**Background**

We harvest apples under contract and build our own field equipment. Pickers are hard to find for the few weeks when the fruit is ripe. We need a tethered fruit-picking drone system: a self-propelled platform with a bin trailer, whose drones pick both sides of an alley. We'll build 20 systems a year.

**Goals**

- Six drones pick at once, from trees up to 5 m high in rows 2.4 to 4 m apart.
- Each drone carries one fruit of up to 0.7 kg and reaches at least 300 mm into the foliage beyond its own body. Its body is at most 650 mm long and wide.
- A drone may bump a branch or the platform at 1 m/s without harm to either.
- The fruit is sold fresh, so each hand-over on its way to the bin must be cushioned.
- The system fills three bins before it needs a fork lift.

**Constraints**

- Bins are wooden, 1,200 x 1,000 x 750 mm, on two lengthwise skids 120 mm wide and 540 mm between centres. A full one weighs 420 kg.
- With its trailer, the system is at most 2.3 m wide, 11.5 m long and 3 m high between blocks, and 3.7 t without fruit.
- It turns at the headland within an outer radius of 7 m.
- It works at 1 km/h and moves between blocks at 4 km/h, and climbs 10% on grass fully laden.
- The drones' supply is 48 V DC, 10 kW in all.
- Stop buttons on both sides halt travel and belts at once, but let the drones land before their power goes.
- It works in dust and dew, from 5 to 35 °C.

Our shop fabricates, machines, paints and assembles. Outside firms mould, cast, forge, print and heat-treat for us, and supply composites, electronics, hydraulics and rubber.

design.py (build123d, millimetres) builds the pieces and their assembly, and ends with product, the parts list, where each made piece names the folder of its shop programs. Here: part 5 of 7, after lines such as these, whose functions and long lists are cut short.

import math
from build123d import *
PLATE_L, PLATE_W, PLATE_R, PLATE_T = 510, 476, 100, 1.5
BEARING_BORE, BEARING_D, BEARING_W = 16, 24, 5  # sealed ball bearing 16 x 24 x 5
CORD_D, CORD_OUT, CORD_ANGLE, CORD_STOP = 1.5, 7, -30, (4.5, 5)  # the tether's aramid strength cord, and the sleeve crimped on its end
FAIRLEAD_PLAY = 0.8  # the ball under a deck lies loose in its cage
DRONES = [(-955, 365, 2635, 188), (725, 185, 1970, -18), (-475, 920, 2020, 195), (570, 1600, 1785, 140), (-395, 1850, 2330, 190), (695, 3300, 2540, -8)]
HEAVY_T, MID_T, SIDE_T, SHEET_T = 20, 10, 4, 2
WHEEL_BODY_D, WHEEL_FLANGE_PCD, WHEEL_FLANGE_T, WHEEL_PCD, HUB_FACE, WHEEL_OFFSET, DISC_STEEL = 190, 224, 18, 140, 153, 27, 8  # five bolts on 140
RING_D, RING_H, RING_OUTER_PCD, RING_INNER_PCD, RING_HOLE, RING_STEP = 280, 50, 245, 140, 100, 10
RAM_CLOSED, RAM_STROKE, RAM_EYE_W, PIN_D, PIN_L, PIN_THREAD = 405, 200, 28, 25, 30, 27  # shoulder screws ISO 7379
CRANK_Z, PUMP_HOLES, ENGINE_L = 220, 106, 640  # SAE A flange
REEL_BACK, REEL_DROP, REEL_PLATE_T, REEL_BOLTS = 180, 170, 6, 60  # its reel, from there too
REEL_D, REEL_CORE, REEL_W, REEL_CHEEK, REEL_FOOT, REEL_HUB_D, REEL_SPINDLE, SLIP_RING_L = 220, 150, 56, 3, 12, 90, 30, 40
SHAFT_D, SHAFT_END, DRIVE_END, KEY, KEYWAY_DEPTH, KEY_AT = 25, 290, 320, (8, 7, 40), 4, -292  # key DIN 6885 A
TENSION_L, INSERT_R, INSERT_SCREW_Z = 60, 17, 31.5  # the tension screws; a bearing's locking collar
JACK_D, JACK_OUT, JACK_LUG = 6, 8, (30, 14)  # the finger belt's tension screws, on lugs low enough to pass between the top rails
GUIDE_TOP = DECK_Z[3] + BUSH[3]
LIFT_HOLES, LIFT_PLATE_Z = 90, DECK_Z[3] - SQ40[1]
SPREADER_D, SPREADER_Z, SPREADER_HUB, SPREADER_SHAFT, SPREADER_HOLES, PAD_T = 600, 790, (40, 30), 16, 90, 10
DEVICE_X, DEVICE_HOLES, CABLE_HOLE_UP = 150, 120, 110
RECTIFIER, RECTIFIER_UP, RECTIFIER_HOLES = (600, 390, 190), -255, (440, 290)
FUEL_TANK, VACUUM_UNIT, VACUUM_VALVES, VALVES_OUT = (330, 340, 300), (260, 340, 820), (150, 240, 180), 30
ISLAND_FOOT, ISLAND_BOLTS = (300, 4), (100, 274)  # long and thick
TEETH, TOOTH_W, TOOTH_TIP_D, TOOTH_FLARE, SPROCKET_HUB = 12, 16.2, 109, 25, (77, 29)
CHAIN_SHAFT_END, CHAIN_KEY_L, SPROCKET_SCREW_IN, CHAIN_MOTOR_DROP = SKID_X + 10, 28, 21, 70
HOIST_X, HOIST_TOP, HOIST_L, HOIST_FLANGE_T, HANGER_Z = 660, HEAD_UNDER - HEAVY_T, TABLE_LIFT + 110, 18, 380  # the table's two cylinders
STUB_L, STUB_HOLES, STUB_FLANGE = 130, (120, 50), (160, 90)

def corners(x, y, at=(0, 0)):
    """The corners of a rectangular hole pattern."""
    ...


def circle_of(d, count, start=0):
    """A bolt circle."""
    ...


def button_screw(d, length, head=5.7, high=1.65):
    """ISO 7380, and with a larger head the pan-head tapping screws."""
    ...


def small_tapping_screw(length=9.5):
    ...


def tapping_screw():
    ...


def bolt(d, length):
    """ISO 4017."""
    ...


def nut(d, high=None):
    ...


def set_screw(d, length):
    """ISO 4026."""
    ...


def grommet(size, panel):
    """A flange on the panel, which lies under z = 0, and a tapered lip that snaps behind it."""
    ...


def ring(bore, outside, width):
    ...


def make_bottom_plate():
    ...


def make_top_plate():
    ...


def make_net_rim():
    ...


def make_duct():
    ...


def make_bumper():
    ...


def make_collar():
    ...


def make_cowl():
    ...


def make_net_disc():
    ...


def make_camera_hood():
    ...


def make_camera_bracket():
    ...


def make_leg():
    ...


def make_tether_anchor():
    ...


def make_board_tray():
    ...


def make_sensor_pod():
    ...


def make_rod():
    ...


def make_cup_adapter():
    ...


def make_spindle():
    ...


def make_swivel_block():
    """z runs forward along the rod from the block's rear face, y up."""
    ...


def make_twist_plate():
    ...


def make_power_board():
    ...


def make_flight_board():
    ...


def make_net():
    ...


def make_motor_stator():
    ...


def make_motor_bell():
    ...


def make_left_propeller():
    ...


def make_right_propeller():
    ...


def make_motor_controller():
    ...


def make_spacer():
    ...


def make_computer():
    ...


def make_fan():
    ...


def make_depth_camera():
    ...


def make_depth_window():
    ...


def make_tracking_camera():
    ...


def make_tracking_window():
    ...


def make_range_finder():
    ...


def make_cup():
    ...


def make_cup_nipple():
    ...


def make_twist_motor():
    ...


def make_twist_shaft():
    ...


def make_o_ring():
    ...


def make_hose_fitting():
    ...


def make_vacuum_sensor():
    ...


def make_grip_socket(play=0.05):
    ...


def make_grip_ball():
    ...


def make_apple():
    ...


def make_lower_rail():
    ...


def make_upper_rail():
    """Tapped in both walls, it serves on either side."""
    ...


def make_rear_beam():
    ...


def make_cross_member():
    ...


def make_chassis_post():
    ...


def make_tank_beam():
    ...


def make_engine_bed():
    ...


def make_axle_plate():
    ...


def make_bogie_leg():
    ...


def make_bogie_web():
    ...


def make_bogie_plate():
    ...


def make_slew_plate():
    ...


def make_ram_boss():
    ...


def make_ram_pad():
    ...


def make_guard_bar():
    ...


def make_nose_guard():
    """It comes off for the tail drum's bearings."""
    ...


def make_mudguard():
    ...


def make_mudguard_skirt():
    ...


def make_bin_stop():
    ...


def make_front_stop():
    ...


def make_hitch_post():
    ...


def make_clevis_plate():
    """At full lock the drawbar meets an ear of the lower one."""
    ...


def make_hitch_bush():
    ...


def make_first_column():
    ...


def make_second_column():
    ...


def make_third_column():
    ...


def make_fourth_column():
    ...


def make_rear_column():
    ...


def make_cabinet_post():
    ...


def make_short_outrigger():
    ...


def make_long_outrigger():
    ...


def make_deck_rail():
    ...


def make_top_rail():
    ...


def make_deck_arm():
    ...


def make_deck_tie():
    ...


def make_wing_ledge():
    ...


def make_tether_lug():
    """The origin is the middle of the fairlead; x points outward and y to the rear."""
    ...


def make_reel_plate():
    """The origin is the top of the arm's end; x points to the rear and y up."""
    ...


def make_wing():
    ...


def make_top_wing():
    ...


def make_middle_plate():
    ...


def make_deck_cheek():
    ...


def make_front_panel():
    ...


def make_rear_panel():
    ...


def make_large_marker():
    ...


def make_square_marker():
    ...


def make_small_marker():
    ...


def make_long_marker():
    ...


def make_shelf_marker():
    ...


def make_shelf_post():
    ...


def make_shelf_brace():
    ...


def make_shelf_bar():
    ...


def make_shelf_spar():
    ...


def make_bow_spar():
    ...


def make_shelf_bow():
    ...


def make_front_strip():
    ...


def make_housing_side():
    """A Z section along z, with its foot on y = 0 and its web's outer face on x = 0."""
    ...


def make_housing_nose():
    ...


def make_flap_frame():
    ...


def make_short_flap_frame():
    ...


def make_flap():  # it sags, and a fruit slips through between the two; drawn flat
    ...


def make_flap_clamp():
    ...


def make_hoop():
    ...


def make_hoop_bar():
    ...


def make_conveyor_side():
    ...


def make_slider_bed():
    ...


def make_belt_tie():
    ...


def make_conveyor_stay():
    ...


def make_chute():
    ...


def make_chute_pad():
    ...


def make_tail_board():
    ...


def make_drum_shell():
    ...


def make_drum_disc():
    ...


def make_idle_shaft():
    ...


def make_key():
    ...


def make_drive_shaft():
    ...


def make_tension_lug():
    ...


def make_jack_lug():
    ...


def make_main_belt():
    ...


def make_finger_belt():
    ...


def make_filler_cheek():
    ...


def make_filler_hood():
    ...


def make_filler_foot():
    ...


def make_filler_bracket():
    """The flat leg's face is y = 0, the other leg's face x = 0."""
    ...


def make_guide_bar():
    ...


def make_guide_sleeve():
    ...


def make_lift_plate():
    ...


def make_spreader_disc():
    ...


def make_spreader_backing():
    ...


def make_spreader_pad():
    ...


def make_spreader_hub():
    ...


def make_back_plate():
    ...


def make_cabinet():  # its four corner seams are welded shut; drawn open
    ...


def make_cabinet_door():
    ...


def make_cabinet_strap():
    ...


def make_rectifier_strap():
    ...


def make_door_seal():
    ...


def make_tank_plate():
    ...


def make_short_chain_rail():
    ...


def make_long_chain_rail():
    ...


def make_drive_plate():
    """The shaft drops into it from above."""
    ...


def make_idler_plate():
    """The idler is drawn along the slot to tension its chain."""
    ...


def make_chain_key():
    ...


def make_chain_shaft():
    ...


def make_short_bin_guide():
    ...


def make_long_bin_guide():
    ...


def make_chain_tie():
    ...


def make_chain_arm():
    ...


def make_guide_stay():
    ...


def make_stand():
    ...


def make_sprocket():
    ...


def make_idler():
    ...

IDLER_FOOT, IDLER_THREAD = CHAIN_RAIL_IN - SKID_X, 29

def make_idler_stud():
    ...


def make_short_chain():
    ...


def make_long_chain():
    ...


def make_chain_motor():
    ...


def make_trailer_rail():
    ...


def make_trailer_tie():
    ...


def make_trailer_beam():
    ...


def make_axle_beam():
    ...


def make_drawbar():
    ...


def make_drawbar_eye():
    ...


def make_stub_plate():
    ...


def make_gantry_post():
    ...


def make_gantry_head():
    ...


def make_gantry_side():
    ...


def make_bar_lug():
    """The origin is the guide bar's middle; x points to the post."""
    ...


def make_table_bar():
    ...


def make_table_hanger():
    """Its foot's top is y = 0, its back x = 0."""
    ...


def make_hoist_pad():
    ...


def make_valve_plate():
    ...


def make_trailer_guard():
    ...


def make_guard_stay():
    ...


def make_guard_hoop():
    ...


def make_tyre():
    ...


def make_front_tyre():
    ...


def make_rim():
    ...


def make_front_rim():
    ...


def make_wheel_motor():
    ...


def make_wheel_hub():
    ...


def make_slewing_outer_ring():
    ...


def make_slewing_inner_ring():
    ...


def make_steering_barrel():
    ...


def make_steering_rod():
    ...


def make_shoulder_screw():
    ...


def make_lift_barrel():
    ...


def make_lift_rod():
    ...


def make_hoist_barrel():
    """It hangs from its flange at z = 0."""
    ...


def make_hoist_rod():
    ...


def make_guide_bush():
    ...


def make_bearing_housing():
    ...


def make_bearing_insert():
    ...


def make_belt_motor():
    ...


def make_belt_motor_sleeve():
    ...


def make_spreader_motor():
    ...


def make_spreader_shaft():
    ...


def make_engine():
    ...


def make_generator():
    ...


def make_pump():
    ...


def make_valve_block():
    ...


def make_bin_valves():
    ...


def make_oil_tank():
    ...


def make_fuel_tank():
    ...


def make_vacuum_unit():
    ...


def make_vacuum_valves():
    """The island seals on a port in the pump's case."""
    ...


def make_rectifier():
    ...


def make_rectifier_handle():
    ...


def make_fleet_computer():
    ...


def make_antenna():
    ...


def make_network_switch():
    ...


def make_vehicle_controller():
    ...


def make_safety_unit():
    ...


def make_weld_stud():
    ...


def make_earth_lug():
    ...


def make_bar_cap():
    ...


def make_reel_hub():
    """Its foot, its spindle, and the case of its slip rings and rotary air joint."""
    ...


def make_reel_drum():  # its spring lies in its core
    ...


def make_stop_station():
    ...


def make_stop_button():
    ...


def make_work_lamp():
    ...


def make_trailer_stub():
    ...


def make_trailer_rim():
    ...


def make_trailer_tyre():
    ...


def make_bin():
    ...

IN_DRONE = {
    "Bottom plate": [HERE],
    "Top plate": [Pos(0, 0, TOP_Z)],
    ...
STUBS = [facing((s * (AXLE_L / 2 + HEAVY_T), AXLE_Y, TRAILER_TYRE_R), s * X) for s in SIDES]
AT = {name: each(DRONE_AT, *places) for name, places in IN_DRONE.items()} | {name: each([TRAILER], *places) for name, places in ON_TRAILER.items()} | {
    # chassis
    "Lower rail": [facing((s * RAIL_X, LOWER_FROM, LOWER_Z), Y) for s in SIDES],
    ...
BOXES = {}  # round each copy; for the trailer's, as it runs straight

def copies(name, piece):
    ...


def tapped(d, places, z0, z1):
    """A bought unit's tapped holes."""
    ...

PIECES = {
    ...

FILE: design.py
    "Mudguard": {"folder": "mudguard", "material": "mild steel S235", "finish": "#62d2d2 paint"},
    "Mudguard skirt": {"folder": "mudguard_skirt", "material": "mild steel S235", "finish": "#62d2d2 paint"},
    "Trailer guard": {"folder": "trailer_guard", "material": "mild steel S235", "finish": "#3a4347 paint"},
    "Guard bar": {"folder": "guard_bar", "material": "structural steel S355", "finish": "#7f9496 paint"},
    "Gantry post": {"folder": "gantry_post", "material": "structural steel S355", "finish": "#c9d2d8 paint"},
    "Guard hoop": {"folder": "guard_hoop", "material": "structural steel S355", "finish": "#c9d2d8 paint"},
    "Hoop": {"folder": "hoop", "material": "structural steel S355", "finish": "#c9d2d8 paint"},
    "Cabinet post": {"folder": "cabinet_post", "material": "structural steel S355", "finish": "#6b2a2a paint"},
    "Short outrigger": {"folder": "short_outrigger", "material": "structural steel S355", "finish": "#4b525a paint"},
    "Long outrigger": {"folder": "long_outrigger", "material": "structural steel S355", "finish": "#4b525a paint"},
    "First column": {"folder": "first_column", "material": "structural steel S355", "finish": "#4b525a paint"},
    "Second column": {"folder": "second_column", "material": "structural steel S355", "finish": "#4b525a paint"},
    "Third column": {"folder": "third_column", "material": "structural steel S355", "finish": "#4b525a paint"},
    "Fourth column": {"folder": "fourth_column", "material": "structural steel S355", "finish": "#4b525a paint"},
    "Rear column": {"folder": "rear_column", "material": "structural steel S355", "finish": "#4b525a paint"},

    "Conveyor stay": {"folder": "conveyor_stay", "material": "structural steel S355", "finish": "#4b525a paint"},
    "Belt tie": {"folder": "belt_tie", "material": "structural steel S355", "finish": "#4b525a paint"},
    "Deck rail": {"folder": "deck_rail", "material": "structural steel S355", "finish": "#aeb8c2 paint"},
    "Top rail": {"folder": "top_rail", "material": "structural steel S355", "finish": "#aeb8c2 paint"},
    "Deck arm": {"folder": "deck_arm", "material": "structural steel S355", "finish": "#aeb8c2 paint"},
    "Deck tie": {"folder": "deck_tie", "material": "structural steel S355", "finish": "#aeb8c2 paint"},
    "Wing ledge": {"folder": "wing_ledge", "material": "structural steel S355", "finish": "#aeb8c2 paint"},
    "Shelf post": {"folder": "shelf_post", "material": "structural steel S355", "finish": "#aeb8c2 paint"},
    "Shelf brace": {"folder": "shelf_brace", "material": "structural steel S355", "finish": "#aeb8c2 paint"},
    "Shelf bar": {"folder": "shelf_bar", "material": "structural steel S355", "finish": "#aeb8c2 paint"},
    "Shelf spar": {"folder": "shelf_spar", "material": "structural steel S355", "finish": "#aeb8c2 paint"},
    "Bow spar": {"folder": "bow_spar", "material": "structural steel S355", "finish": "#aeb8c2 paint"},
    "Guide sleeve": {"folder": "guide_sleeve", "material": "structural steel S355", "finish": "#aeb8c2 paint"},
    "Filler bracket": {"folder": "filler_bracket", "material": "structural steel S355", "finish": "#aeb8c2 paint"},
    "Shelf bow": {"folder": "shelf_bow", "material": "mild steel S235", "finish": "#aeb8c2 paint"},
    "Front strip": {"folder": "front_strip", "material": "mild steel S235", "finish": "#aeb8c2 paint"},
    "Tether lug": {"folder": "tether_lug", "material": "mild steel S235", "finish": "#aeb8c2 paint"},
    "Reel plate": {"folder": "reel_plate", "material": "mild steel S235", "finish": "#4b525a paint"},
    "Lift plate": {"folder": "lift_plate", "material": "mild steel S235", "finish": "#aeb8c2 paint"},
    "Deck cheek": {"folder": "deck_cheek", "material": "mild steel S235", "finish": "#474f59 paint"},
    "Conveyor side": {"folder": "conveyor_side", "material": "mild steel S235", "finish": "#474f59 paint"},
    "Slider bed": {"folder": "slider_bed", "material": "mild steel S235", "finish": "#6f7883 paint"},
    "Chute": {"folder": "chute", "material": "mild steel S235", "finish": "#6f7883 paint"},
    "Tail board": {"folder": "tail_board", "material": "mild steel S235", "finish": "#6f7883 paint"},
    "Tension lug": {"folder": "tension_lug", "material": "mild steel S235", "finish": "#6f7883 paint"},
    "Filler cheek": {"folder": "filler_cheek", "material": "mild steel S235", "finish": "#857c7a paint"},
    "Filler hood": {"folder": "filler_hood", "material": "mild steel S235", "finish": "#857c7a paint"},
    "Filler foot": {"folder": "filler_foot", "material": "mild steel S235", "finish": "#857c7a paint"},
    "Back plate": {"folder": "back_plate", "material": "mild steel S235", "finish": "#c9d2d8 paint"},
    "Cabinet": {"folder": "cabinet", "material": "mild steel S235", "finish": "#c9d2d8 paint"},
    "Cabinet door": {"folder": "cabinet_door", "material": "mild steel S235", "finish": "#c9d2d8 paint"},
    "Cabinet strap": {"folder": "cabinet_strap", "material": "mild steel S235", "finish": "black paint"},
    "Rectifier strap": {"folder": "rectifier_strap", "material": "mild steel S235", "finish": "black paint"},
    "Wing": {"folder": "wing", "material": "aluminium 5052-H32", "finish": "#aeb8c2 paint"},
    "Top wing": {"folder": "top_wing", "material": "aluminium 5052-H32", "finish": "#aeb8c2 paint"},
    "Middle plate": {"folder": "middle_plate", "material": "aluminium 5052-H32", "finish": "#aeb8c2 paint"},
    "Front panel": {"folder": "front_panel", "material": "aluminium 5052-H32", "finish": "#39434f paint"},
    "Rear panel": {"folder": "rear_panel", "material": "aluminium 5052-H32", "finish": "#39434f paint"},
    "Large marker": {"folder": "large_marker", "material": "aluminium 5052-H32", "finish": "white paint"},
    "Square marker": {"folder": "square_marker", "material": "aluminium 5052-H32", "finish": "white paint"},
    "Small marker": {"folder": "small_marker", "material": "aluminium 5052-H32", "finish": "white paint"},
    "Long marker": {"folder": "long_marker", "material": "aluminium 5052-H32", "finish": "white paint"},
    "Shelf marker": {"folder": "shelf_marker", "material": "aluminium 5052-H32", "finish": "white paint"},
    "Housing side": {"folder": "housing_side", "material": "mild steel S235", "finish": "#c9d2d8 paint"},
    "Housing nose": {"folder": "housing_nose", "material": "mild steel S235", "finish": "#c9d2d8 paint"},
    "Flap frame": {"folder": "flap_frame", "material": "mild steel S235", "finish": "#c9d2d8 paint"},
    "Short flap frame": {"folder": "short_flap_frame", "material": "mild steel S235", "finish": "#c9d2d8 paint"},
    "Flap clamp": {"folder": "flap_clamp", "material": "mild steel S235", "finish": "#c9d2d8 paint"},
    "Hoop bar": {"folder": "hoop_bar", "material": "mild steel S235", "finish": "#c9d2d8 paint"},
    "Flap": {"folder": "flap", "material": "rubber EPDM", "finish": "#4f6672 plastic"},
    "Drum shell": {"folder": "drum_shell", "material": "stainless steel 304", "finish": "stainless steel"},
    "Drum disc": {"folder": "drum_disc", "material": "stainless steel 304", "finish": "stainless steel"},
    "Idle shaft": {"folder": "idle_shaft", "material": "stainless steel 304", "finish": "stainless steel"},
    "Drive shaft": {"folder": "drive_shaft", "material": "stainless steel 304", "finish": "stainless steel"},
    "Chain shaft": {"folder": "chain_shaft", "material": "stainless steel 304", "finish": "stainless steel"},
    "Spreader disc": {"folder": "spreader_disc", "material": "stainless steel 304", "finish": "stainless steel"},
    "Spreader backing": {"folder": "spreader_backing", "material": "stainless steel 304", "finish": "stainless steel"},
    "Spreader hub": {"folder": "spreader_hub", "material": "stainless steel 304", "finish": "stainless steel"},
    "Spreader pad": {"folder": "spreader_pad", "material": "foam", "finish": "#3a4a55 plastic"},
    "Door seal": {"folder": "door_seal", "material": "foam", "finish": "black plastic"},
    "Guide bar": {"folder": "guide_bar", "material": "stainless steel 304", "finish": "stainless steel"},
    "Table bar": {"folder": "table_bar", "material": "stainless steel 304", "finish": "stainless steel"},
    "Hitch bush": {"folder": "hitch_bush", "material": "alloy steel 42CrMo4", "finish": "zinc steel"},
    "Chute pad": {"folder": "chute_pad", "material": "foam", "finish": "#3a4a55 plastic"},
    "Jack lug": {"folder": "jack_lug", "material": "mild steel S235", "finish": "#857c7a paint"},
    "Rim": {"bought": "agricultural wheel 29 x 12.5-15, bar tread, five bolts on 140", "material": "steel", "finish": "#d8dadc paint", "grams": 15000},
    "Tyre": {"bought": "agricultural wheel 29 x 12.5-15, bar tread, five bolts on 140", "material": "rubber NR", "finish": "#1f2022 rubber", "grams": 26000},
    "Front rim": {"bought": "agricultural wheel 29 x 10-15, bar tread, five bolts on 140", "material": "steel", "finish": "#d8dadc paint", "grams": 13000},
    "Front tyre": {"bought": "agricultural wheel 29 x 10-15, bar tread, five bolts on 140", "material": "rubber NR", "finish": "#1f2022 rubber", "grams": 22000},
    "Wheel motor": {"bought": "hydraulic wheel motor 400 cm3, 250 bar, with speed sensor and a spring brake that the drive pressure lifts", "material": "cast iron", "finish": "#2c3034 paint", "grams": 31000},
    "Wheel hub": {"bought": "hydraulic wheel motor 400 cm3, 250 bar, with speed sensor and a spring brake that the drive pressure lifts", "material": "steel", "finish": "steel", "grams": 6500, "threads": tapped(16, circle_of(WHEEL_PCD, 5), HUB_FACE, HUB_FACE - 25)},
    "Slewing outer ring": {"bought": "sealed ball slewing ring bearing 100 x 280 x 50", "material": "steel", "finish": "blackened steel", "grams": 9000},
    "Slewing inner ring": {"bought": "sealed ball slewing ring bearing 100 x 280 x 50", "material": "steel", "finish": "blackened steel", "grams": 7800, "threads": tapped(12, circle_of(RING_INNER_PCD, 6, 30), 0, 25)},
    "Steering barrel": {"bought": "hydraulic cylinder 50/30 x 200, eye ends for 25 mm pins, 180 bar, with position sensor", "material": "steel", "finish": "#2c3034 paint", "grams": 3800},
    "Steering rod": {"bought": "hydraulic cylinder 50/30 x 200, eye ends for 25 mm pins, 180 bar, with position sensor", "material": "steel", "finish": "chrome", "grams": 2600},
    "Shoulder screw": {"bought": "shoulder screw ISO 7379, 25 x 30, M20, 12.9", "material": "steel", "finish": "blackened steel", "grams": 295, "threads": [{"male": True, "d": 20, "pitch": 2.5, "from": [0, 0, -PIN_L], "to": [0, 0, -PIN_L - PIN_THREAD]}]},
    "Lift barrel": {"bought": "hydraulic cylinder 40/25 x 600, front flange, 180 bar, with load-holding valve and position sensor", "material": "steel", "finish": "#2c3034 paint", "grams": 5000, "threads": tapped(10, circle_of(LIFT_HOLES, 2, 90), 0, -18)},
    "Lift rod": {"bought": "hydraulic cylinder 40/25 x 600, front flange, 180 bar, with load-holding valve and position sensor", "material": "steel", "finish": "chrome", "grams": 3000, "threads": tapped(12, [(0, 0)], GUIDE_TOP - LIFT_PLATE_Z, GUIDE_TOP - LIFT_PLATE_Z - 25)},
    "Guide bush": {"bought": "sintered bronze bush 30 x 36 x 30, flanged", "material": "sintered bronze", "finish": "bronze", "grams": 75},
    "Bearing housing": {"bought": "sealed two-bolt flange bearing for a 25 mm drum shaft, bolts 99 apart", "material": "cast iron", "finish": "#2f5d8a paint", "grams": 560},
    "Bearing insert": {"bought": "sealed two-bolt flange bearing for a 25 mm drum shaft, bolts 99 apart", "material": "steel", "finish": "steel", "grams": 140, "threads": [{"male": False, "d": 6, "pitch": 1, "from": [0, -INSERT_R, INSERT_SCREW_Z], "to": [0, -SHAFT_D / 2, INSERT_SCREW_Z]}]},
    "Belt motor": {"bought": "hydraulic orbital gear motor 50 cm3, hollow shaft 25, 60 N m", "material": "cast iron", "finish": "#2c3034 paint", "grams": 4600},
    "Belt motor sleeve": {"bought": "hydraulic orbital gear motor 50 cm3, hollow shaft 25, 60 N m", "material": "steel", "finish": "steel", "grams": 530},
    "Spreader motor": {"bought": "hydraulic orbital motor 20 cm3, shaft 16, 25 N m", "material": "cast iron", "finish": "#2c3034 paint", "grams": 2100, "threads": tapped(8, circle_of(SPREADER_HOLES, 2), 0, 14)},
    "Spreader shaft": {"bought": "hydraulic orbital motor 20 cm3, shaft 16, 25 N m", "material": "steel", "finish": "steel", "grams": 100},
    "Key": {"bought": "parallel key DIN 6885 A 8 x 7 x 40", "material": "steel C45", "finish": "steel", "grams": 16},
    "Main belt": {"bought": "soft-topped PVC conveyor belt 440 wide with 25 mm cleats, laced with a hinge pin", "material": "rubber", "finish": "#22272c rubber", "grams": 14000},
    "Finger belt": {"bought": "PVC bin-filler belt 440 wide with soft fingers, laced with a hinge pin", "material": "rubber", "finish": "#2b2d2c rubber", "grams": 7000},
    "Short chain": {"bought": "roller chain ISO 606 16B-1, 108 links, with a connecting link", "material": "steel", "finish": "blackened steel", "grams": 7400},
    "Long chain": {"bought": "roller chain ISO 606 16B-1, 208 links, with a connecting link", "material": "steel", "finish": "blackened steel", "grams": 14300},
    "Sprocket": {"bought": "sprocket 16B-1, 12 teeth, bore 25 with keyway and M8 set screw hole", "material": "steel C45", "finish": "blackened steel", "grams": 1450, "threads": [{"male": False, "d": 8, "pitch": 1.25, "from": [-SPROCKET_HUB[0] / 2, 0, -SPROCKET_SCREW_IN], "to": [-SHAFT_D / 2, 0, -SPROCKET_SCREW_IN]}]},
    "Idler": {"bought": "ball-bearing idler sprocket 16B-1, 12 teeth, on an M12 stud", "material": "steel C45", "finish": "blackened steel", "grams": 1100},
    "Idler stud": {"bought": "ball-bearing idler sprocket 16B-1, 12 teeth, on an M12 stud", "material": "steel", "finish": "zinc steel", "grams": 250, "threads": [{"male": True, "d": 12, "pitch": 1.75, "from": [0, 0, IDLER_FOOT], "to": [0, 0, IDLER_FOOT - IDLER_THREAD]}]},
    "Chain key": {"bought": "parallel key DIN 6885 A 8 x 7 x 28", "material": "steel C45", "finish": "steel", "grams": 11},
    "Chain motor": {"bought": "hydraulic orbital gear motor 160 cm3 a turn, through hollow shaft 25, 200 N m, with spring brake", "material": "cast iron", "finish": "#2c3034 paint", "grams": 6400},
    "Chain motor sleeve": {"bought": "hydraulic orbital gear motor 160 cm3 a turn, through hollow shaft 25, 200 N m, with spring brake", "material": "steel", "finish": "steel", "grams": 530},
    "Chain bearing housing": {"bought": "sealed two-bolt flange bearing for a 25 mm drum shaft, bolts 99 apart", "material": "cast iron", "finish": "#2f5d8a paint", "grams": 560},
    "Chain bearing insert": {"bought": "sealed two-bolt flange bearing for a 25 mm drum shaft, bolts 99 apart", "material": "steel", "finish": "steel", "grams": 140, "threads": [{"male": False, "d": 6, "pitch": 1, "from": [0, -INSERT_R, INSERT_SCREW_Z], "to": [0, -SHAFT_D / 2, INSERT_SCREW_Z]}]},
    "Hoist barrel": {"bought": "single-acting hydraulic pull cylinder 40/25 x 1000, rear flange, 180 bar, with load-holding valve and position sensor", "material": "steel", "finish": "#2c3034 paint", "grams": 7400},
    "Hoist rod": {"bought": "single-acting hydraulic pull cylinder 40/25 x 1000, rear flange, 180 bar, with load-holding valve and position sensor", "material": "steel", "finish": "chrome", "grams": 4500, "threads": tapped(12, [(0, 0)], HANGER_Z - HOIST_TOP, HANGER_Z - HOIST_TOP + 25)},
    "Table bush": {"bought": "sintered bronze bush 30 x 36 x 30, flanged", "material": "sintered bronze", "finish": "bronze", "grams": 75},
    "Bin valves": {"bought": "hydraulic valve block, four solenoid sections with port reliefs and a flow divider, 24 V, 250 bar", "material": "cast iron", "finish": "#2c3034 paint", "grams": 14000},
    "Engine": {"bought": "three-cylinder diesel power pack 1.7 l, 25 kW, with radiator, starter battery and rubber mounts", "material": "cast iron", "finish": "#33383d paint", "grams": 215000, "threads": [{"male": False, "d": 10, "pitch": 1.5, "from": [x, -ENGINE_L / 2, CRANK_Z], "to": [x, 22 - ENGINE_L / 2, CRANK_Z]} for x, _ in circle_of(PUMP_HOLES, 2)]},
    "Generator": {"bought": "two-bearing alternator 400 V 12 kW with flexible coupling, circuit breaker and residual-current device", "material": "steel", "finish": "#33383d paint", "grams": 105000},
    "Pump": {"bought": "tandem hydrostatic piston pump 2 x 18 cm3, SAE A flange", "material": "cast iron", "finish": "#2c3034 paint", "grams": 22000},
    "Valve block": {"bought": "hydraulic valve block, nine proportional solenoid sections with port reliefs and pressure sensors, 24 V, 250 bar", "material": "cast iron", "finish": "#2c3034 paint", "grams": 34000},
    "Oil tank": {"bought": "steel hydraulic tank 70 l with filter", "material": "steel", "finish": "#33383d paint", "grams": 36000},
    "Fuel tank": {"bought": "steel diesel tank 30 l", "material": "steel", "finish": "#4fb3a9 paint", "grams": 17000},
    "Vacuum unit": {"bought": "vacuum pump 400 V 1.5 kW, 0.6 bar below ambient, with filters, in a louvred case", "material": "steel", "finish": "#c9d2d8 paint", "grams": 78000, "threads": tapped(8, corners(*ISLAND_BOLTS, (VALVES_OUT, 0)), VACUUM_UNIT[2] - 18, VACUUM_UNIT[2])},
    "Vacuum valves": {"bought": "valve island, eight three-way solenoid valves 24 V for vacuum, under a cover", "material": "aluminium", "finish": "#62c2c0 paint", "grams": 7000},
    "Rectifier": {"bought": "rectifier 400 V to 48 V, 5 kW, with buffer battery, 24 V output and four tether sockets fused at 50 A behind two DC contactors", "material": "aluminium", "finish": "#b9bcc2 paint", "grams": 48000, "threads": tapped(8, corners(*RECTIFIER_HOLES), 0, 16)},
    "Rectifier handle": {"bought": "rectifier 400 V to 48 V, 5 kW, with buffer battery, 24 V output and four tether sockets fused at 50 A behind two DC contactors", "material": "PA6", "finish": "black plastic", "grams": 35},
    "Fleet computer": {"bought": "fanless fleet computer with satellite receiver and Wi-Fi, 24 V 120 W", "material": "aluminium", "finish": "grey anodised", "grams": 4500, "threads": tapped(8, circle_of(DEVICE_HOLES, 2), 0, 16)},
    "Network switch": {"bought": "industrial network switch, 12 ports, 24 V 12 W", "material": "aluminium", "finish": "grey anodised", "grams": 1200, "threads": tapped(8, circle_of(DEVICE_HOLES, 2), 0, 16)},
    "Vehicle controller": {"bought": "vehicle controller with 36 valve outputs, 24 V 15 A", "material": "aluminium", "finish": "grey anodised", "grams": 1800, "threads": tapped(8, circle_of(DEVICE_HOLES, 2), 0, 16)},
    "Safety unit": {"bought": "two-channel safety relay with timed contactor 400 V 25 A", "material": "aluminium", "finish": "grey anodised", "grams": 3000, "threads": tapped(8, circle_of(DEVICE_HOLES, 2), 0, 16)},
    "Stop station": {"bought": "boxed emergency stop with fixing lugs, two channels, 24 V, IP65", "material": "PC", "finish": "#d9c02a plastic", "grams": 170},
    "Stop button": {"bought": "boxed emergency stop with fixing lugs, two channels, 24 V, IP65", "material": "PC", "finish": "red plastic", "grams": 20},
    "Bar cap": {"bought": "push-on rubber end cap for a 20 mm tube, 100 long, white", "material": "rubber EPDM", "finish": "#f0f0ee rubber", "grams": 38},
    "Antenna": {"bought": "stick-on satellite and Wi-Fi antenna 80 x 15, IP67, with a twin coaxial lead", "material": "ABS", "finish": "black plastic", "grams": 120},
    "Work lamp": {"bought": "LED work lamp 24 V 18 W on its bracket", "material": "aluminium", "finish": "#8c9496 paint", "grams": 420},
    "Reel hub": {"bought": "spring-return cable reel 220 mm for 6 m of 11 mm tether, 6 N pull, with slip rings for 48 V 60 A and data, and a rotary air joint", "material": "aluminium", "finish": "#2c3034 paint", "grams": 1400, "threads": tapped(8, circle_of(REEL_BOLTS, 2), 0, REEL_FOOT)},
    "Reel drum": {"bought": "spring-return cable reel 220 mm for 6 m of 11 mm tether, 6 N pull, with slip rings for 48 V 60 A and data, and a rotary air joint", "material": "PA6-GF30", "finish": "black plastic", "grams": 2100},
    "Trailer stub": {"bought": "trailer wheel 23 x 9-10 on a flanged stub axle with taper roller bearings", "material": "steel", "finish": "blackened steel", "grams": 2800, "threads": tapped(12, corners(*STUB_HOLES), 0, 16)},
    "Trailer rim": {"bought": "trailer wheel 23 x 9-10 on a flanged stub axle with taper roller bearings", "material": "steel", "finish": "#d8dadc paint", "grams": 10000},
    "Trailer tyre": {"bought": "trailer wheel 23 x 9-10 on a flanged stub axle with taper roller bearings", "material": "rubber NR", "finish": "#1f2022 rubber", "grams": 14000},
    "Outer ring bolt": {"bought": "ISO4017 M12x55"},
    "Inner ring bolt": {"bought": "ISO4017 M12x40"},
    "Wheel motor bolt": {"bought": "ISO4017 M16x35"},
    "Wheel bolt": {"bought": "ISO4017 M16x30"},
    "Pump bolt": {"bought": "ISO4017 M10x30"},
    "Bed bolt": {"bought": "ISO4017 M10x20"},
    "Tank bolt": {"bought": "ISO4017 M10x20"},
    "Cabinet bolt": {"bought": "ISO4017 M8x16"},
    "Nose bolt": {"bought": "ISO4017 M8x16"},
    "Island bolt": {"bought": "ISO4017 M8x16"},
    "Reel bolt": {"bought": "ISO4017 M8x16"},
    "Tension screw": {"bought": "ISO4017 M10x60"},
    "Jack screw": {"bought": "ISO4017 M6x60"},
    "Bearing bolt": {"bought": "ISO4017 M12x35"},
    "Bracket bolt": {"bought": "ISO4017 M10x30"},
    "Bar bolt": {"bought": "ISO4017 M12x30"},
    "Lift bolt": {"bought": "ISO4017 M10x25"},
    "Spreader bolt": {"bought": "ISO4017 M8x20"},
    "Stub bolt": {"bought": "ISO4017 M12x35"},
    "Chain bolt": {"bought": "ISO4017 M12x25"},
    "Table bar bolt": {"bought": "ISO4017 M12x30"},
    "Hanger bolt": {"bought": "ISO4017 M12x30"},
    "Hoist bolt": {"bought": "ISO4017 M10x35"},
    "Valve bolt": {"bought": "ISO4017 M10x20"},
    "Idler nut": {"bought": "ISO7040 M12"},
    "Sprocket screw": {"bought": "ISO4026 M8x12"},
    "Chain insert screw": {"bought": "ISO4026 M6x5"},
    "Hitch bolt": {"bought": "ISO4017 M20x90"},
    "Earth stud": {"bought": "earthing weld stud M6 x 16 with a 16 mm contact flange, steel 4.8, copper plated", "material": "mild steel S235", "finish": "copper plated steel", "grams": 4.4, "threads": [{"male": True, "d": 6, "pitch": 1, "from": [0, 0, 2], "to": [0, 0, 16]}]},
    "Strap stud": {"bought": "flanged weld stud M6 x 16, steel 4.8, copper plated", "material": "mild steel S235", "finish": "copper plated steel", "grams": 4.4, "threads": [{"male": True, "d": 6, "pitch": 1, "from": [0, 0, 2], "to": [0, 0, 16]}]},
    "Earth lug": {"bought": "bare crimp ring terminal M6, 4-6 mm2", "material": "copper, tinned", "finish": "tin", "grams": 1.87},
    "Earth washer": {"bought": "ISO7089 M6"},
    "Earth nut": {"bought": "ISO7040 M6"},
    "Strap nut": {"bought": "ISO7040 M6"},
    "Tension nut": {"bought": "ISO4032 M10"},
    "Jack nut": {"bought": "ISO4032 M6"},
    "Insert screw": {"bought": "ISO4026 M6x5"},
    "Hitch nut": {"bought": "ISO7040 M20"},
    "Bearing nut": {"bought": "ISO7040 M12"},
    "Bracket nut": {"bought": "ISO7040 M10"},
    "Spreader set screw": {"bought": "ISO4026 M8x12"},
    "Door screw": {"bought": "TAPPING 4.8x16"},
    "Station screw": {"bought": "ISO7380 M4x8", "finish": "stainless steel"},
    "Lamp screw": {"bought": "ISO7380 M4x8", "finish": "stainless steel"},
    "Deck screw": {"bought": "ISO7380 M4x8", "finish": "stainless steel"},
    "Panel screw": {"bought": "ISO7380 M4x8", "finish": "stainless steel"},
    "Housing screw": {"bought": "ISO7380 M4x8", "finish": "stainless steel"},
    "Flap screw": {"bought": "ISO7380 M4x12", "finish": "stainless steel"},
    "Bin": {"bought": "wooden fruit bin 1200 x 1000 x 750", "material": "pine", "finish": "#6f6a62 paint", "grams": 55000, "prop": True},
    "Apple": {"bought": "apple", "material": "fruit", "finish": "#d8404a plastic", "grams": 200, "prop": True},
}

if __name__ == "__main__":
    assembly = Compound(children=[
        *copies("Bottom plate", make_bottom_plate()),  # Bottom plate
        *copies("Top plate", make_top_plate()),  # Top plate
        *copies("Net rim", make_net_rim()),  # Net rim
        *copies("Rod", make_rod()),  # Rod
        *copies("Bumper", make_bumper()),  # Bumper
        *copies("Duct", make_duct()),  # Duct
        *copies("Cowl", make_cowl()),  # Cowl
        *copies("Net disc", make_net_disc()),  # Net disc
        *copies("Collar", make_collar()),  # Collar
        *copies("Camera hood", make_camera_hood()),  # Camera hood
        *copies("Camera bracket", make_camera_bracket()),  # Camera bracket
        *copies("Leg", make_leg()),  # Leg
        *copies("Tether anchor", make_tether_anchor()),  # Tether anchor
        *copies("Board tray", make_board_tray()),  # Board tray
        *copies("Sensor pod", make_sensor_pod()),  # Sensor pod
        *copies("Swivel block", make_swivel_block()),  # Swivel block
        *copies("Spindle", make_spindle()),  # Spindle
        *copies("Cup adapter", make_cup_adapter()),  # Cup adapter
        *copies("Twist plate", make_twist_plate()),  # Twist plate
        *copies("Power board", make_power_board()),  # Power board
        *copies("Flight board", make_flight_board()),  # Flight board
        *copies("Net", make_net()),  # Net
        *copies("Motor stator", make_motor_stator()),  # Motor stator
        *copies("Motor bell", make_motor_bell()),  # Motor bell
        *copies("Left propeller", make_left_propeller()),  # Left propeller
        *copies("Right propeller", make_right_propeller()),  # Right propeller
        *copies("Motor controller", make_motor_controller()),  # Motor controller
        *copies("Spacer", make_spacer()),  # Spacer
        *copies("Computer", make_computer()),  # Computer
        *copies("Fan", make_fan()),  # Fan
        *copies("Depth camera", make_depth_camera()),  # Depth camera
        *copies("Depth window", make_depth_window()),  # Depth window
        *copies("Tracking camera", make_tracking_camera()),  # Tracking camera
        *copies("Tracking window", make_tracking_window()),  # Tracking window
        *copies("Range finder", make_range_finder()),  # Range finder
        *copies("Cup nipple", make_cup_nipple()),  # Cup nipple
        *copies("Cup", make_cup()),  # Cup
        *copies("Twist motor", make_twist_motor()),  # Twist motor
        *copies("Twist shaft", make_twist_shaft()),  # Twist shaft
        *copies("Bearing outer ring", ring(20.1, BEARING_D, BEARING_W)),  # Bearing outer ring
        *copies("Bearing inner ring", ring(BEARING_BORE, 20, BEARING_W)),  # Bearing inner ring
        *copies("O ring", make_o_ring()),  # O ring
        *copies("Floor grommet", grommet("small", PLATE_T)),  # Floor grommet
        *copies("Roof grommet", grommet("large", PLATE_T)),  # Roof grommet
        *copies("Cabinet grommet", grommet("cabinet", SIDE_T + SHEET_T)),  # Cabinet grommet
        *copies("Hose fitting", make_hose_fitting()),  # Hose fitting
        *copies("Vacuum sensor", make_vacuum_sensor()),  # Vacuum sensor
        *copies("Anchor socket", make_grip_socket()),  # Anchor socket
        *copies("Anchor ball", make_grip_ball()),  # Anchor ball
        *copies("Cord stop", ring(CORD_D, *CORD_STOP)),  # Cord stop
        *copies("Deck socket", make_grip_socket(FAIRLEAD_PLAY)),  # Deck socket
        *copies("Deck ball", make_grip_ball()),  # Deck ball
        *copies("Plate screw", button_screw(3, 8)),  # Plate screw
        *copies("Roof screw", button_screw(3, 8)),  # Roof screw
        *copies("Rim screw", button_screw(3, 12)),  # Rim screw
        *copies("Motor screw", button_screw(3, 6)),  # Motor screw
        *copies("Computer screw", button_screw(3, 8)),  # Computer screw
        *copies("Fan screw", button_screw(3, 8)),  # Fan screw
        *copies("Camera screw", button_screw(3, 6)),  # Camera screw
        *copies("Foot screw", button_screw(3, 10)),  # Foot screw
        *copies("Twist plate screw", button_screw(3, 8)),  # Twist plate screw
        *copies("Twist motor screw", button_screw(2.5, 6, 4.7, 1.3)),  # Twist motor screw
        *copies("Duct screw", small_tapping_screw(9.5)),  # Duct screw
        *copies("Board screw", small_tapping_screw(9.5)),  # Board screw
        *copies("Cowl screw", small_tapping_screw(9.5)),  # Cowl screw
        *copies("Disc screw", small_tapping_screw(13)),  # Disc screw
        *copies("Anchor screw", small_tapping_screw(13)),  # Anchor screw
        *copies("Propeller nut", nut(5)),  # Propeller nut
        *copies("Foot nut", nut(3)),  # Foot nut
        *copies("Spindle set screw", set_screw(3, 4)),  # Spindle set screw
        *copies("Lower rail", make_lower_rail()),  # Lower rail
        *copies("Upper rail", make_upper_rail()),  # Upper rail
        *copies("Rear beam", make_rear_beam()),  # Rear beam
        *copies("Cross member", make_cross_member()),  # Cross member
        *copies("Chassis post", make_chassis_post()),  # Chassis post
        *copies("Tank beam", make_tank_beam()),  # Tank beam
        *copies("Engine bed", make_engine_bed()),  # Engine bed
        *copies("Axle plate", make_axle_plate()),  # Axle plate
        *copies("Slew plate", make_slew_plate()),  # Slew plate
        *copies("Ram boss", make_ram_boss()),  # Ram boss
        *copies("Ram pad", make_ram_pad()),  # Ram pad
        *copies("Bin stop", make_bin_stop()),  # Bin stop
        *copies("Front stop", make_front_stop()),  # Front stop
        *copies("Hitch post", make_hitch_post()),  # Hitch post
        *copies("Clevis plate", make_clevis_plate()),  # Clevis plate
        *copies("Tank plate", make_tank_plate()),  # Tank plate
        *copies("Bogie plate", make_bogie_plate()),  # Bogie plate
        *copies("Bogie leg", make_bogie_leg()),  # Bogie leg
        *copies("Bogie web", make_bogie_web()),  # Bogie web
        *copies("Trailer rail", make_trailer_rail()),  # Trailer rail
        *copies("Trailer tie", make_trailer_tie()),  # Trailer tie
        *copies("Drawbar", make_drawbar()),  # Drawbar
        *copies("Stand", make_stand()),  # Stand
        *copies("Chain tie", make_chain_tie()),  # Chain tie
        *copies("Chain arm", make_chain_arm()),  # Chain arm
        *copies("Guide stay", make_guide_stay()),  # Guide stay
        *copies("Short chain rail", make_short_chain_rail()),  # Short chain rail
        *copies("Long chain rail", make_long_chain_rail()),  # Long chain rail
        *copies("Short bin guide", make_short_bin_guide()),  # Short bin guide
        *copies("Long bin guide", make_long_bin_guide()),  # Long bin guide
        *copies("Drive plate", make_drive_plate()),  # Drive plate
        *copies("Idler plate", make_idler_plate()),  # Idler plate
        *copies("Bar lug", make_bar_lug()),  # Bar lug
        *copies("Table hanger", make_table_hanger()),  # Table hanger
        *copies("Hoist pad", make_hoist_pad()),  # Hoist pad
        *copies("Valve plate", make_valve_plate()),  # Valve plate
        *copies("Table sleeve", make_guide_sleeve()),  # Table sleeve
        *copies("Trailer beam", make_trailer_beam()),  # Trailer beam
        *copies("Axle beam", make_axle_beam()),  # Axle beam
        *copies("Stub plate", make_stub_plate()),  # Stub plate
        *copies("Gantry head", make_gantry_head()),  # Gantry head
        *copies("Gantry side", make_gantry_side()),  # Gantry side
        *copies("Drawbar eye", make_drawbar_eye()),  # Drawbar eye
        *copies("Guard stay", make_guard_stay()),  # Guard stay
        *copies("Nose guard", make_nose_guard()),  # Nose guard
        *copies("Mudguard", make_mudguard()),  # Mudguard
        *copies("Mudguard skirt", make_mudguard_skirt()),  # Mudguard skirt
        *copies("Trailer guard", make_trailer_guard()),  # Trailer guard
        *copies("Guard bar", make_guard_bar()),  # Guard bar
        *copies("Gantry post", make_gantry_post()),  # Gantry post
        *copies("Guard hoop", make_guard_hoop()),  # Guard hoop
        *copies("Hoop", make_hoop()),  # Hoop
        *copies("Cabinet post", make_cabinet_post()),  # Cabinet post
        *copies("Short outrigger", make_short_outrigger()),  # Short outrigger
        *copies("Long outrigger", make_long_outrigger()),  # Long outrigger
        *copies("First column", make_first_column()),  # First column
        *copies("Second column", make_second_column()),  # Second column
        *copies("Third column", make_third_column()),  # Third column
        *copies("Fourth column", make_fourth_column()),  # Fourth column
        *copies("Rear column", make_rear_column()),  # Rear column
        *copies("Conveyor stay", make_conveyor_stay()),  # Conveyor stay
        *copies("Belt tie", make_belt_tie()),  # Belt tie
        *copies("Deck rail", make_deck_rail()),  # Deck rail
        *copies("Top rail", make_top_rail()),  # Top rail
        *copies("Deck arm", make_deck_arm()),  # Deck arm
        *copies("Deck tie", make_deck_tie()),  # Deck tie
        *copies("Wing ledge", make_wing_ledge()),  # Wing ledge
        *copies("Shelf post", make_shelf_post()),  # Shelf post
        *copies("Shelf brace", make_shelf_brace()),  # Shelf brace
        *copies("Shelf bar", make_shelf_bar()),  # Shelf bar
        *copies("Shelf spar", make_shelf_spar()),  # Shelf spar
        *copies("Bow spar", make_bow_spar()),  # Bow spar
        *copies("Guide sleeve", make_guide_sleeve()),  # Guide sleeve
        *copies("Filler bracket", make_filler_bracket()),  # Filler bracket
        *copies("Shelf bow", make_shelf_bow()),  # Shelf bow
        *copies("Front strip", make_front_strip()),  # Front strip
        *copies("Tether lug", make_tether_lug()),  # Tether lug
        *copies("Reel plate", make_reel_plate()),  # Reel plate
        *copies("Lift plate", make_lift_plate()),  # Lift plate
        *copies("Deck cheek", make_deck_cheek()),  # Deck cheek
        *copies("Conveyor side", make_conveyor_side()),  # Conveyor side
        *copies("Slider bed", make_slider_bed()),  # Slider bed
        *copies("Chute", make_chute()),  # Chute
        *copies("Tail board", make_tail_board()),  # Tail board
        *copies("Tension lug", make_tension_lug()),  # Tension lug
        *copies("Filler cheek", make_filler_cheek()),  # Filler cheek
        *copies("Filler hood", make_filler_hood()),  # Filler hood
        *copies("Filler foot", make_filler_foot()),  # Filler foot
        *copies("Back plate", make_back_plate()),  # Back plate
        *copies("Cabinet", make_cabinet()),  # Cabinet
        *copies("Cabinet door", make_cabinet_door()),  # Cabinet door
        *copies("Cabinet strap", make_cabinet_strap()),  # Cabinet strap
        *copies("Rectifier strap", make_rectifier_strap()),  # Rectifier strap
        *copies("Wing", make_wing()),  # Wing
        *copies("Top wing", make_top_wing()),  # Top wing
        *copies("Middle plate", make_middle_plate()),  # Middle plate
        *copies("Front panel", make_front_panel()),  # Front panel
        *copies("Rear panel", make_rear_panel()),  # Rear panel
        *copies("Large marker", make_large_marker()),  # Large marker
        *copies("Square marker", make_square_marker()),  # Square marker
        *copies("Small marker", make_small_marker()),  # Small marker
        *copies("Long marker", make_long_marker()),  # Long marker
        *copies("Shelf marker", make_shelf_marker()),  # Shelf marker
        *copies("Housing side", make_housing_side()),  # Housing side
        *copies("Housing nose", make_housing_nose()),  # Housing nose
        *copies("Flap frame", make_flap_frame()),  # Flap frame
        *copies("Short flap frame", make_short_flap_frame()),  # Short flap frame
        *copies("Flap clamp", make_flap_clamp()),  # Flap clamp
        *copies("Hoop bar", make_hoop_bar()),  # Hoop bar
        *copies("Flap", make_flap()),  # Flap
        *copies("Drum shell", make_drum_shell()),  # Drum shell
        *copies("Drum disc", make_drum_disc()),  # Drum disc
        *copies("Idle shaft", make_idle_shaft()),  # Idle shaft
        *copies("Drive shaft", make_drive_shaft()),  # Drive shaft
        *copies("Chain shaft", make_chain_shaft()),  # Chain shaft
        *copies("Spreader disc", make_spreader_disc()),  # Spreader disc
        *copies("Spreader backing", make_spreader_backing()),  # Spreader backing
        *copies("Spreader hub", make_spreader_hub()),  # Spreader hub
        *copies("Spreader pad", make_spreader_pad()),  # Spreader pad
        *copies("Door seal", make_door_seal()),  # Door seal
        *copies("Guide bar", make_guide_bar()),  # Guide bar
        *copies("Table bar", make_table_bar()),  # Table bar
        *copies("Hitch bush", make_hitch_bush()),  # Hitch bush
        *copies("Chute pad", make_chute_pad()),  # Chute pad
        *copies("Jack lug", make_jack_lug()),  # Jack lug
        *copies("Rim", make_rim()),  # Rim
        *copies("Tyre", make_tyre()),  # Tyre
        *copies("Front rim", make_front_rim()),  # Front rim
        *copies("Front tyre", make_front_tyre()),  # Front tyre
        *copies("Wheel motor", make_wheel_motor()),  # Wheel motor
        *copies("Wheel hub", make_wheel_hub()),  # Wheel hub
        *copies("Slewing outer ring", make_slewing_outer_ring()),  # Slewing outer ring
        *copies("Slewing inner ring", make_slewing_inner_ring()),  # Slewing inner ring
        *copies("Steering barrel", make_steering_barrel()),  # Steering barrel
        *copies("Steering rod", make_steering_rod()),  # Steering rod
        *copies("Shoulder screw", make_shoulder_screw()),  # Shoulder screw
        *copies("Lift barrel", make_lift_barrel()),  # Lift barrel
        *copies("Lift rod", make_lift_rod()),  # Lift rod
        *copies("Guide bush", make_guide_bush()),  # Guide bush
        *copies("Bearing housing", make_bearing_housing()),  # Bearing housing
        *copies("Bearing insert", make_bearing_insert()),  # Bearing insert
        *copies("Belt motor", make_belt_motor()),  # Belt motor
        *copies("Belt motor sleeve", make_belt_motor_sleeve()),  # Belt motor sleeve
        *copies("Spreader motor", make_spreader_motor()),  # Spreader motor
        *copies("Spreader shaft", make_spreader_shaft()),  # Spreader shaft
        *copies("Key", make_key()),  # Key
        *copies("Main belt", make_main_belt()),  # Main belt
        *copies("Finger belt", make_finger_belt()),  # Finger belt
        *copies("Short chain", make_short_chain()),  # Short chain
        *copies("Long chain", make_long_chain()),  # Long chain
        *copies("Sprocket", make_sprocket()),  # Sprocket
        *copies("Idler", make_idler()),  # Idler
        *copies("Idler stud", make_idler_stud()),  # Idler stud
        *copies("Chain key", make_chain_key()),  # Chain key
        *copies("Chain motor", make_chain_motor()),  # Chain motor
        *copies("Chain motor sleeve", make_belt_motor_sleeve()),  # Chain motor sleeve
        *copies("Chain bearing housing", make_bearing_housing()),  # Chain bearing housing
        *copies("Chain bearing insert", make_bearing_insert()),  # Chain bearing insert
        *copies("Hoist barrel", make_hoist_barrel()),  # Hoist barrel
        *copies("Hoist rod", make_hoist_rod()),  # Hoist rod
        *copies("Table bush", make_guide_bush()),  # Table bush
        *copies("Bin valves", make_bin_valves()),  # Bin valves
        *copies("Engine", make_engine()),  # Engine
        *copies("Generator", make_generator()),  # Generator
        *copies("Pump", make_pump()),  # Pump
        *copies("Valve block", make_valve_block()),  # Valve block
        *copies("Oil tank", make_oil_tank()),  # Oil tank
        *copies("Fuel tank", make_fuel_tank()),  # Fuel tank
        *copies("Vacuum unit", make_vacuum_unit()),  # Vacuum unit
        *copies("Vacuum valves", make_vacuum_valves()),  # Vacuum valves
        *copies("Rectifier", make_rectifier()),  # Rectifier
        *copies("Rectifier handle", make_rectifier_handle()),  # Rectifier handle
        *copies("Fleet computer", make_fleet_computer()),  # Fleet computer
        *copies("Network switch", make_network_switch()),  # Network switch
        *copies("Vehicle controller", make_vehicle_controller()),  # Vehicle controller
        *copies("Safety unit", make_safety_unit()),  # Safety unit
        *copies("Stop station", make_stop_station()),  # Stop station
        *copies("Stop button", make_stop_button()),  # Stop button
        *copies("Bar cap", make_bar_cap()),  # Bar cap
        *copies("Antenna", make_antenna()),  # Antenna
        *copies("Work lamp", make_work_lamp()),  # Work lamp
        *copies("Reel hub", make_reel_hub()),  # Reel hub

        *copies("Reel drum", make_reel_drum()),  # Reel drum
        *copies("Trailer stub", make_trailer_stub()),  # Trailer stub
        *copies("Trailer rim", make_trailer_rim()),  # Trailer rim
        *copies("Trailer tyre", make_trailer_tyre()),  # Trailer tyre
        *copies("Outer ring bolt", bolt(12, 55)),  # Outer ring bolt
        *copies("Inner ring bolt", bolt(12, 40)),  # Inner ring bolt
        *copies("Wheel motor bolt", bolt(16, 35)),  # Wheel motor bolt
        *copies("Wheel bolt", bolt(16, 30)),  # Wheel bolt
        *copies("Pump bolt", bolt(10, 30)),  # Pump bolt
        *copies("Bed bolt", bolt(10, 20)),  # Bed bolt
        *copies("Tank bolt", bolt(10, 20)),  # Tank bolt
        *copies("Cabinet bolt", bolt(8, 16)),  # Cabinet bolt
        *copies("Nose bolt", bolt(8, 16)),  # Nose bolt
        *copies("Island bolt", bolt(8, 16)),  # Island bolt
        *copies("Reel bolt", bolt(8, 16)),  # Reel bolt
        *copies("Tension screw", bolt(10, 60)),  # Tension screw
        *copies("Jack screw", bolt(JACK_D, TENSION_L)),  # Jack screw
        *copies("Bearing bolt", bolt(12, 35)),  # Bearing bolt
        *copies("Bracket bolt", bolt(10, 30)),  # Bracket bolt
        *copies("Bar bolt", bolt(12, 30)),  # Bar bolt
        *copies("Lift bolt", bolt(10, 25)),  # Lift bolt
        *copies("Spreader bolt", bolt(8, 20)),  # Spreader bolt
        *copies("Stub bolt", bolt(12, 35)),  # Stub bolt
        *copies("Chain bolt", bolt(12, 25)),  # Chain bolt
        *copies("Table bar bolt", bolt(12, 30)),  # Table bar bolt
        *copies("Hanger bolt", bolt(12, 30)),  # Hanger bolt
        *copies("Hoist bolt", bolt(10, 35)),  # Hoist bolt
        *copies("Valve bolt", bolt(10, 20)),  # Valve bolt
        *copies("Idler nut", nut(12)),  # Idler nut
        *copies("Sprocket screw", set_screw(8, 12)),  # Sprocket screw
        *copies("Chain insert screw", set_screw(6, 5)),  # Chain insert screw
        *copies("Hitch bolt", bolt(20, 90)),  # Hitch bolt
        *copies("Earth stud", make_weld_stud()),  # Earth stud
        *copies("Strap stud", make_weld_stud()),  # Strap stud
        *copies("Earth lug", make_earth_lug()),  # Earth lug
        *copies("Earth washer", ring(6.4, 12, 1.6)),  # Earth washer
        *copies("Earth nut", nut(6)),  # Earth nut
        *copies("Strap nut", nut(6)),  # Strap nut
        *copies("Tension nut", nut(10, 8.4)),  # Tension nut
        *copies("Jack nut", nut(JACK_D, 5.2)),  # Jack nut
        *copies("Insert screw", set_screw(6, 5)),  # Insert screw
        *copies("Hitch nut", nut(20)),  # Hitch nut
        *copies("Bearing nut", nut(12)),  # Bearing nut
        *copies("Bracket nut", nut(10)),  # Bracket nut
        *copies("Spreader set screw", set_screw(8, 12)),  # Spreader set screw
        *copies("Door screw", tapping_screw()),  # Door screw
        *copies("Station screw", button_screw(4, 8, 7.6, 2.2)),  # Station screw
        *copies("Lamp screw", button_screw(4, 8, 7.6, 2.2)),  # Lamp screw
        *copies("Deck screw", button_screw(4, 8, 7.6, 2.2)),  # Deck screw
        *copies("Panel screw", button_screw(4, 8, 7.6, 2.2)),  # Panel screw
        *copies("Housing screw", button_screw(4, 8, 7.6, 2.2)),  # Housing screw
        *copies("Flap screw", button_screw(4, 12, 7.6, 2.2)),  # Flap screw
        *copies("Bin", make_bin()),  # Bin
        *copies("Apple", make_apple()),  # Apple
    ])

    # ------------------------------------------------------------ names of copies
    def every(*kinds):
        return [f"{kind}-{k + 1}" for kind in kinds for k in range(len(AT[kind]))]

    def some(kind, *numbers):
        return [f"{kind}-{k}" for k in numbers]

    def of(drone, *kinds):
        return [f"{kind}-{drone * len(IN_DRONE[kind]) + k + 1}" for kind in kinds for k in range(len(IN_DRONE[kind]))]

    def place(copy):
        kind, _, number = copy.rpartition("-")
        return AT[kind][int(number) - 1]

    def point(frame, *at):
        return [round(v, 2) for v in (frame * Pos(*at)).position]

    def way(frame, *along):
        return [round(v, 5) for v in (frame * Pos(*along)).position - frame.position]

    # ------------------------------------------------------------ joins
    def meeting(how, table):
        """Joins between the copies of each kind and the copies of its partners that they touch."""
        shared = lambda a, b: sorted(min(p, q) - max(u, v) for u, p, v, q in zip(a.min, a.max, b.min, b.max))
        near = lambda a, b: shared(a, b)[0] > -0.6 and shared(a, b)[1] > 1
        return [[a, b, how] for kind, partners in table.items() for a in every(kind) for b in every(*partners) if near(BOXES[a], BOXES[b])]

    COLUMNS = ["First column", "Second column", "Third column", "Fourth column"]
    WELDS = {  # MAG fillets; TIG on the stainless drums and the spreader
        "Lower rail": ["Cross member", "Rear beam", "Chassis post", "Axle plate", "Tank beam", "Short outrigger", "Long outrigger", "Mudguard", "Short chain rail", "Short bin guide"],
        "Upper rail": ["Cross member", "Chassis post", "Slew plate", "Short outrigger", "Long outrigger", *COLUMNS],
        "Cross member": ["Engine bed", "Ram pad", "Hitch post"], "Chassis post": ["Front stop"], "Ram pad": ["Ram boss"], "Rear beam": ["Rear column"], "Hitch post": ["Clevis plate"], "Nose guard": ["Guard bar"], "Tank beam": ["Tank plate"], "Mudguard": ["Mudguard skirt"],
        "Cabinet post": ["Short outrigger", "Back plate", "Deck arm"], "Back plate": ["Long outrigger", "Cabinet", "Strap stud"],
        "Deck arm": ["Deck rail", "Top rail", "Reel plate", "Wing ledge", "Rear column", *COLUMNS], "Reel plate": ["Tether lug"],
        "Deck rail": ["Deck cheek", "Shelf post", "Shelf brace", *COLUMNS], "Top rail": ["Deck tie", "Guide sleeve", "Lift plate"],
        "Shelf post": ["Deck tie", "Shelf brace", "Shelf bar", "Front strip"], "Shelf bar": ["Shelf spar", "Bow spar", "Shelf bow"], "Shelf bow": ["Bow spar"],
        "Conveyor stay": ["Conveyor side", *COLUMNS], "Conveyor side": ["Slider bed", "Belt tie", "Chute", "Tail board", "Tension lug"],
        "Bogie plate": ["Bogie leg", "Bogie web"], "Bogie leg": ["Bogie web"],
        "Housing side": ["Housing nose", "Flap frame", "Short flap frame", "Hoop"], "Hoop": ["Hoop bar"],
        "Drum disc": ["Drum shell", "Idle shaft", "Drive shaft"], "Filler cheek": ["Belt tie", "Filler hood", "Filler foot", "Jack lug"], "Spreader backing": ["Spreader hub", "Spreader disc"],
        "Trailer rail": ["Trailer beam", "Trailer tie", "Axle beam", "Guard stay", "Stand"], "Drawbar": ["Drawbar eye", "Trailer tie", "Trailer beam"], "Trailer tie": ["Stand"], "Axle beam": ["Stub plate"],
        "Trailer beam": ["Gantry post", "Valve plate"], "Gantry post": ["Gantry head", "Gantry side", "Bar lug"], "Gantry head": ["Gantry side", "Hoist pad"], "Guard stay": ["Trailer guard", "Guard hoop"],
        "Short chain rail": ["Drive plate", "Idler plate", "Chain tie", "Chain arm", "Guide stay"], "Long chain rail": ["Drive plate", "Idler plate", "Chain tie", "Chain arm", "Stand"],
        "Chain arm": ["Gantry side", "Table sleeve", "Table hanger", "Short bin guide", "Long bin guide", "Bin stop"], "Guide stay": ["Short bin guide"], "Stand": ["Long bin guide", "Bin stop"],
    }
    MARKER_KINDS = ["Square marker", "Small marker", "Long marker"]
    FLYING = range(len(DRONES))
    joins = meeting("weld", WELDS)
    joins += [[a, b, "weld"] for a, b in zip(some("Earth stud", 1, 2, 5) + every("Cabinet door"), every("Cabinet", "Engine bed") + some("Earth stud", 3, 4))]  # by stud gun
    joins += meeting("snap", {"Cabinet grommet": ["Back plate"]})
    joins += meeting("glue", {"Wing": MARKER_KINDS, "Top wing": MARKER_KINDS + ["Antenna"], "Middle plate": ["Large marker"], "Shelf bar": ["Shelf marker"], "Spreader disc": ["Spreader pad"],
                              "Chute": ["Chute pad"], "Cabinet door": ["Door seal"], "Tether lug": ["Deck socket"]})
    joins += meeting("press", {"Guide sleeve": ["Guide bush"], "Table sleeve": ["Table bush"], "Guard bar": ["Bar cap"], "Drive shaft": ["Key"], "Chain shaft": ["Chain key"]})  # the keys (h9 in P9) are drawn without their grip
    joins += [["Apple-1", "Flap-2", "rests"]]
    for d in FLYING:
        for a, b in (("Bottom plate", "Bumper"), ("Rod", "Spindle"), ("Rod", "Cup adapter"), ("Tether anchor", "Anchor socket"), ("Sensor pod", "Range finder"), ("Bottom plate", "Motor controller")):
            joins += [[*of(d, a), other, "glue"] for other in of(d, b)]
        joins += [[grommet, *of(d, plate), "snap"] for kind, plate in (("Floor grommet", "Bottom plate"), ("Roof grommet", "Top plate")) for grommet in of(d, kind)]
        joins += [[a, b, "glue"] for a, b in zip(of(d, "Bearing outer ring", "Bearing inner ring"), of(d, "Swivel block", "Collar", "Spindle", "Rod"))]

    # ------------------------------------------------------------ what moves
    WHEEL_NAMES = ["front left wheel", "front right wheel", "rear left wheel", "rear right wheel"]
    RIMS, TYRES = every("Front rim", "Rim"), every("Front tyre", "Tyre")
    TRAILER_WHEELS = [f"trailer wheel {k + 1}" for k in range(len(STUBS))]
    DRUM_NAMES = ["tail drum", "lower filler drum", "main belt", "finger belt"]
    CONVEYORS = ["platform chains", "table chains", "store chains", "rack chains"]
    CHAINS, CHAIN_RAIL_NAMES, BIN_GUIDE_NAMES = (every(f"Short {kind}", f"Long {kind}") for kind in ("chain", "chain rail", "bin guide"))

    def share(k, *kinds):
        """The copies that belong to one of the four bin conveyors."""
        return [name for kind in kinds for name in every(kind)[k * len(AT[kind]) // len(CONVEYORS):(k + 1) * len(AT[kind]) // len(CONVEYORS)]]

    def chain_bed(k):
        """All of a bin conveyor that doesn't turn."""
        return share(k, "Drive plate", "Idler plate", "Idler stud", "Idler nut", "Chain motor", "Chain bearing housing", "Chain bolt") + [names[2 * k + j] for names in (CHAINS, CHAIN_RAIL_NAMES, BIN_GUIDE_NAMES) for j in range(2)]

    TABLE = some("Chain tie", 1, 2, 3) + some("Chain arm", 1, 2) + every("Guide stay", "Table sleeve", "Table bush", "Table hanger", "Hanger bolt", "Hoist rod")
    INSERTS = [some("Bearing insert", *k) + some("Insert screw", *k) for k in ((1, 2), (3, 4))] + [[f"Bearing insert-{k + 4}", f"Insert screw-{k + 4}", f"Belt motor sleeve-{k}", f"Key-{k}"] for k in (1, 2)]
    FILLER_BOLTS, CONVEYOR_BOLTS = (5, 6, 7, 8, 11, 12, 15, 16), (1, 2, 3, 4, 9, 10, 13, 14)
    SHAFTS = every("Idle shaft", "Drive shaft")
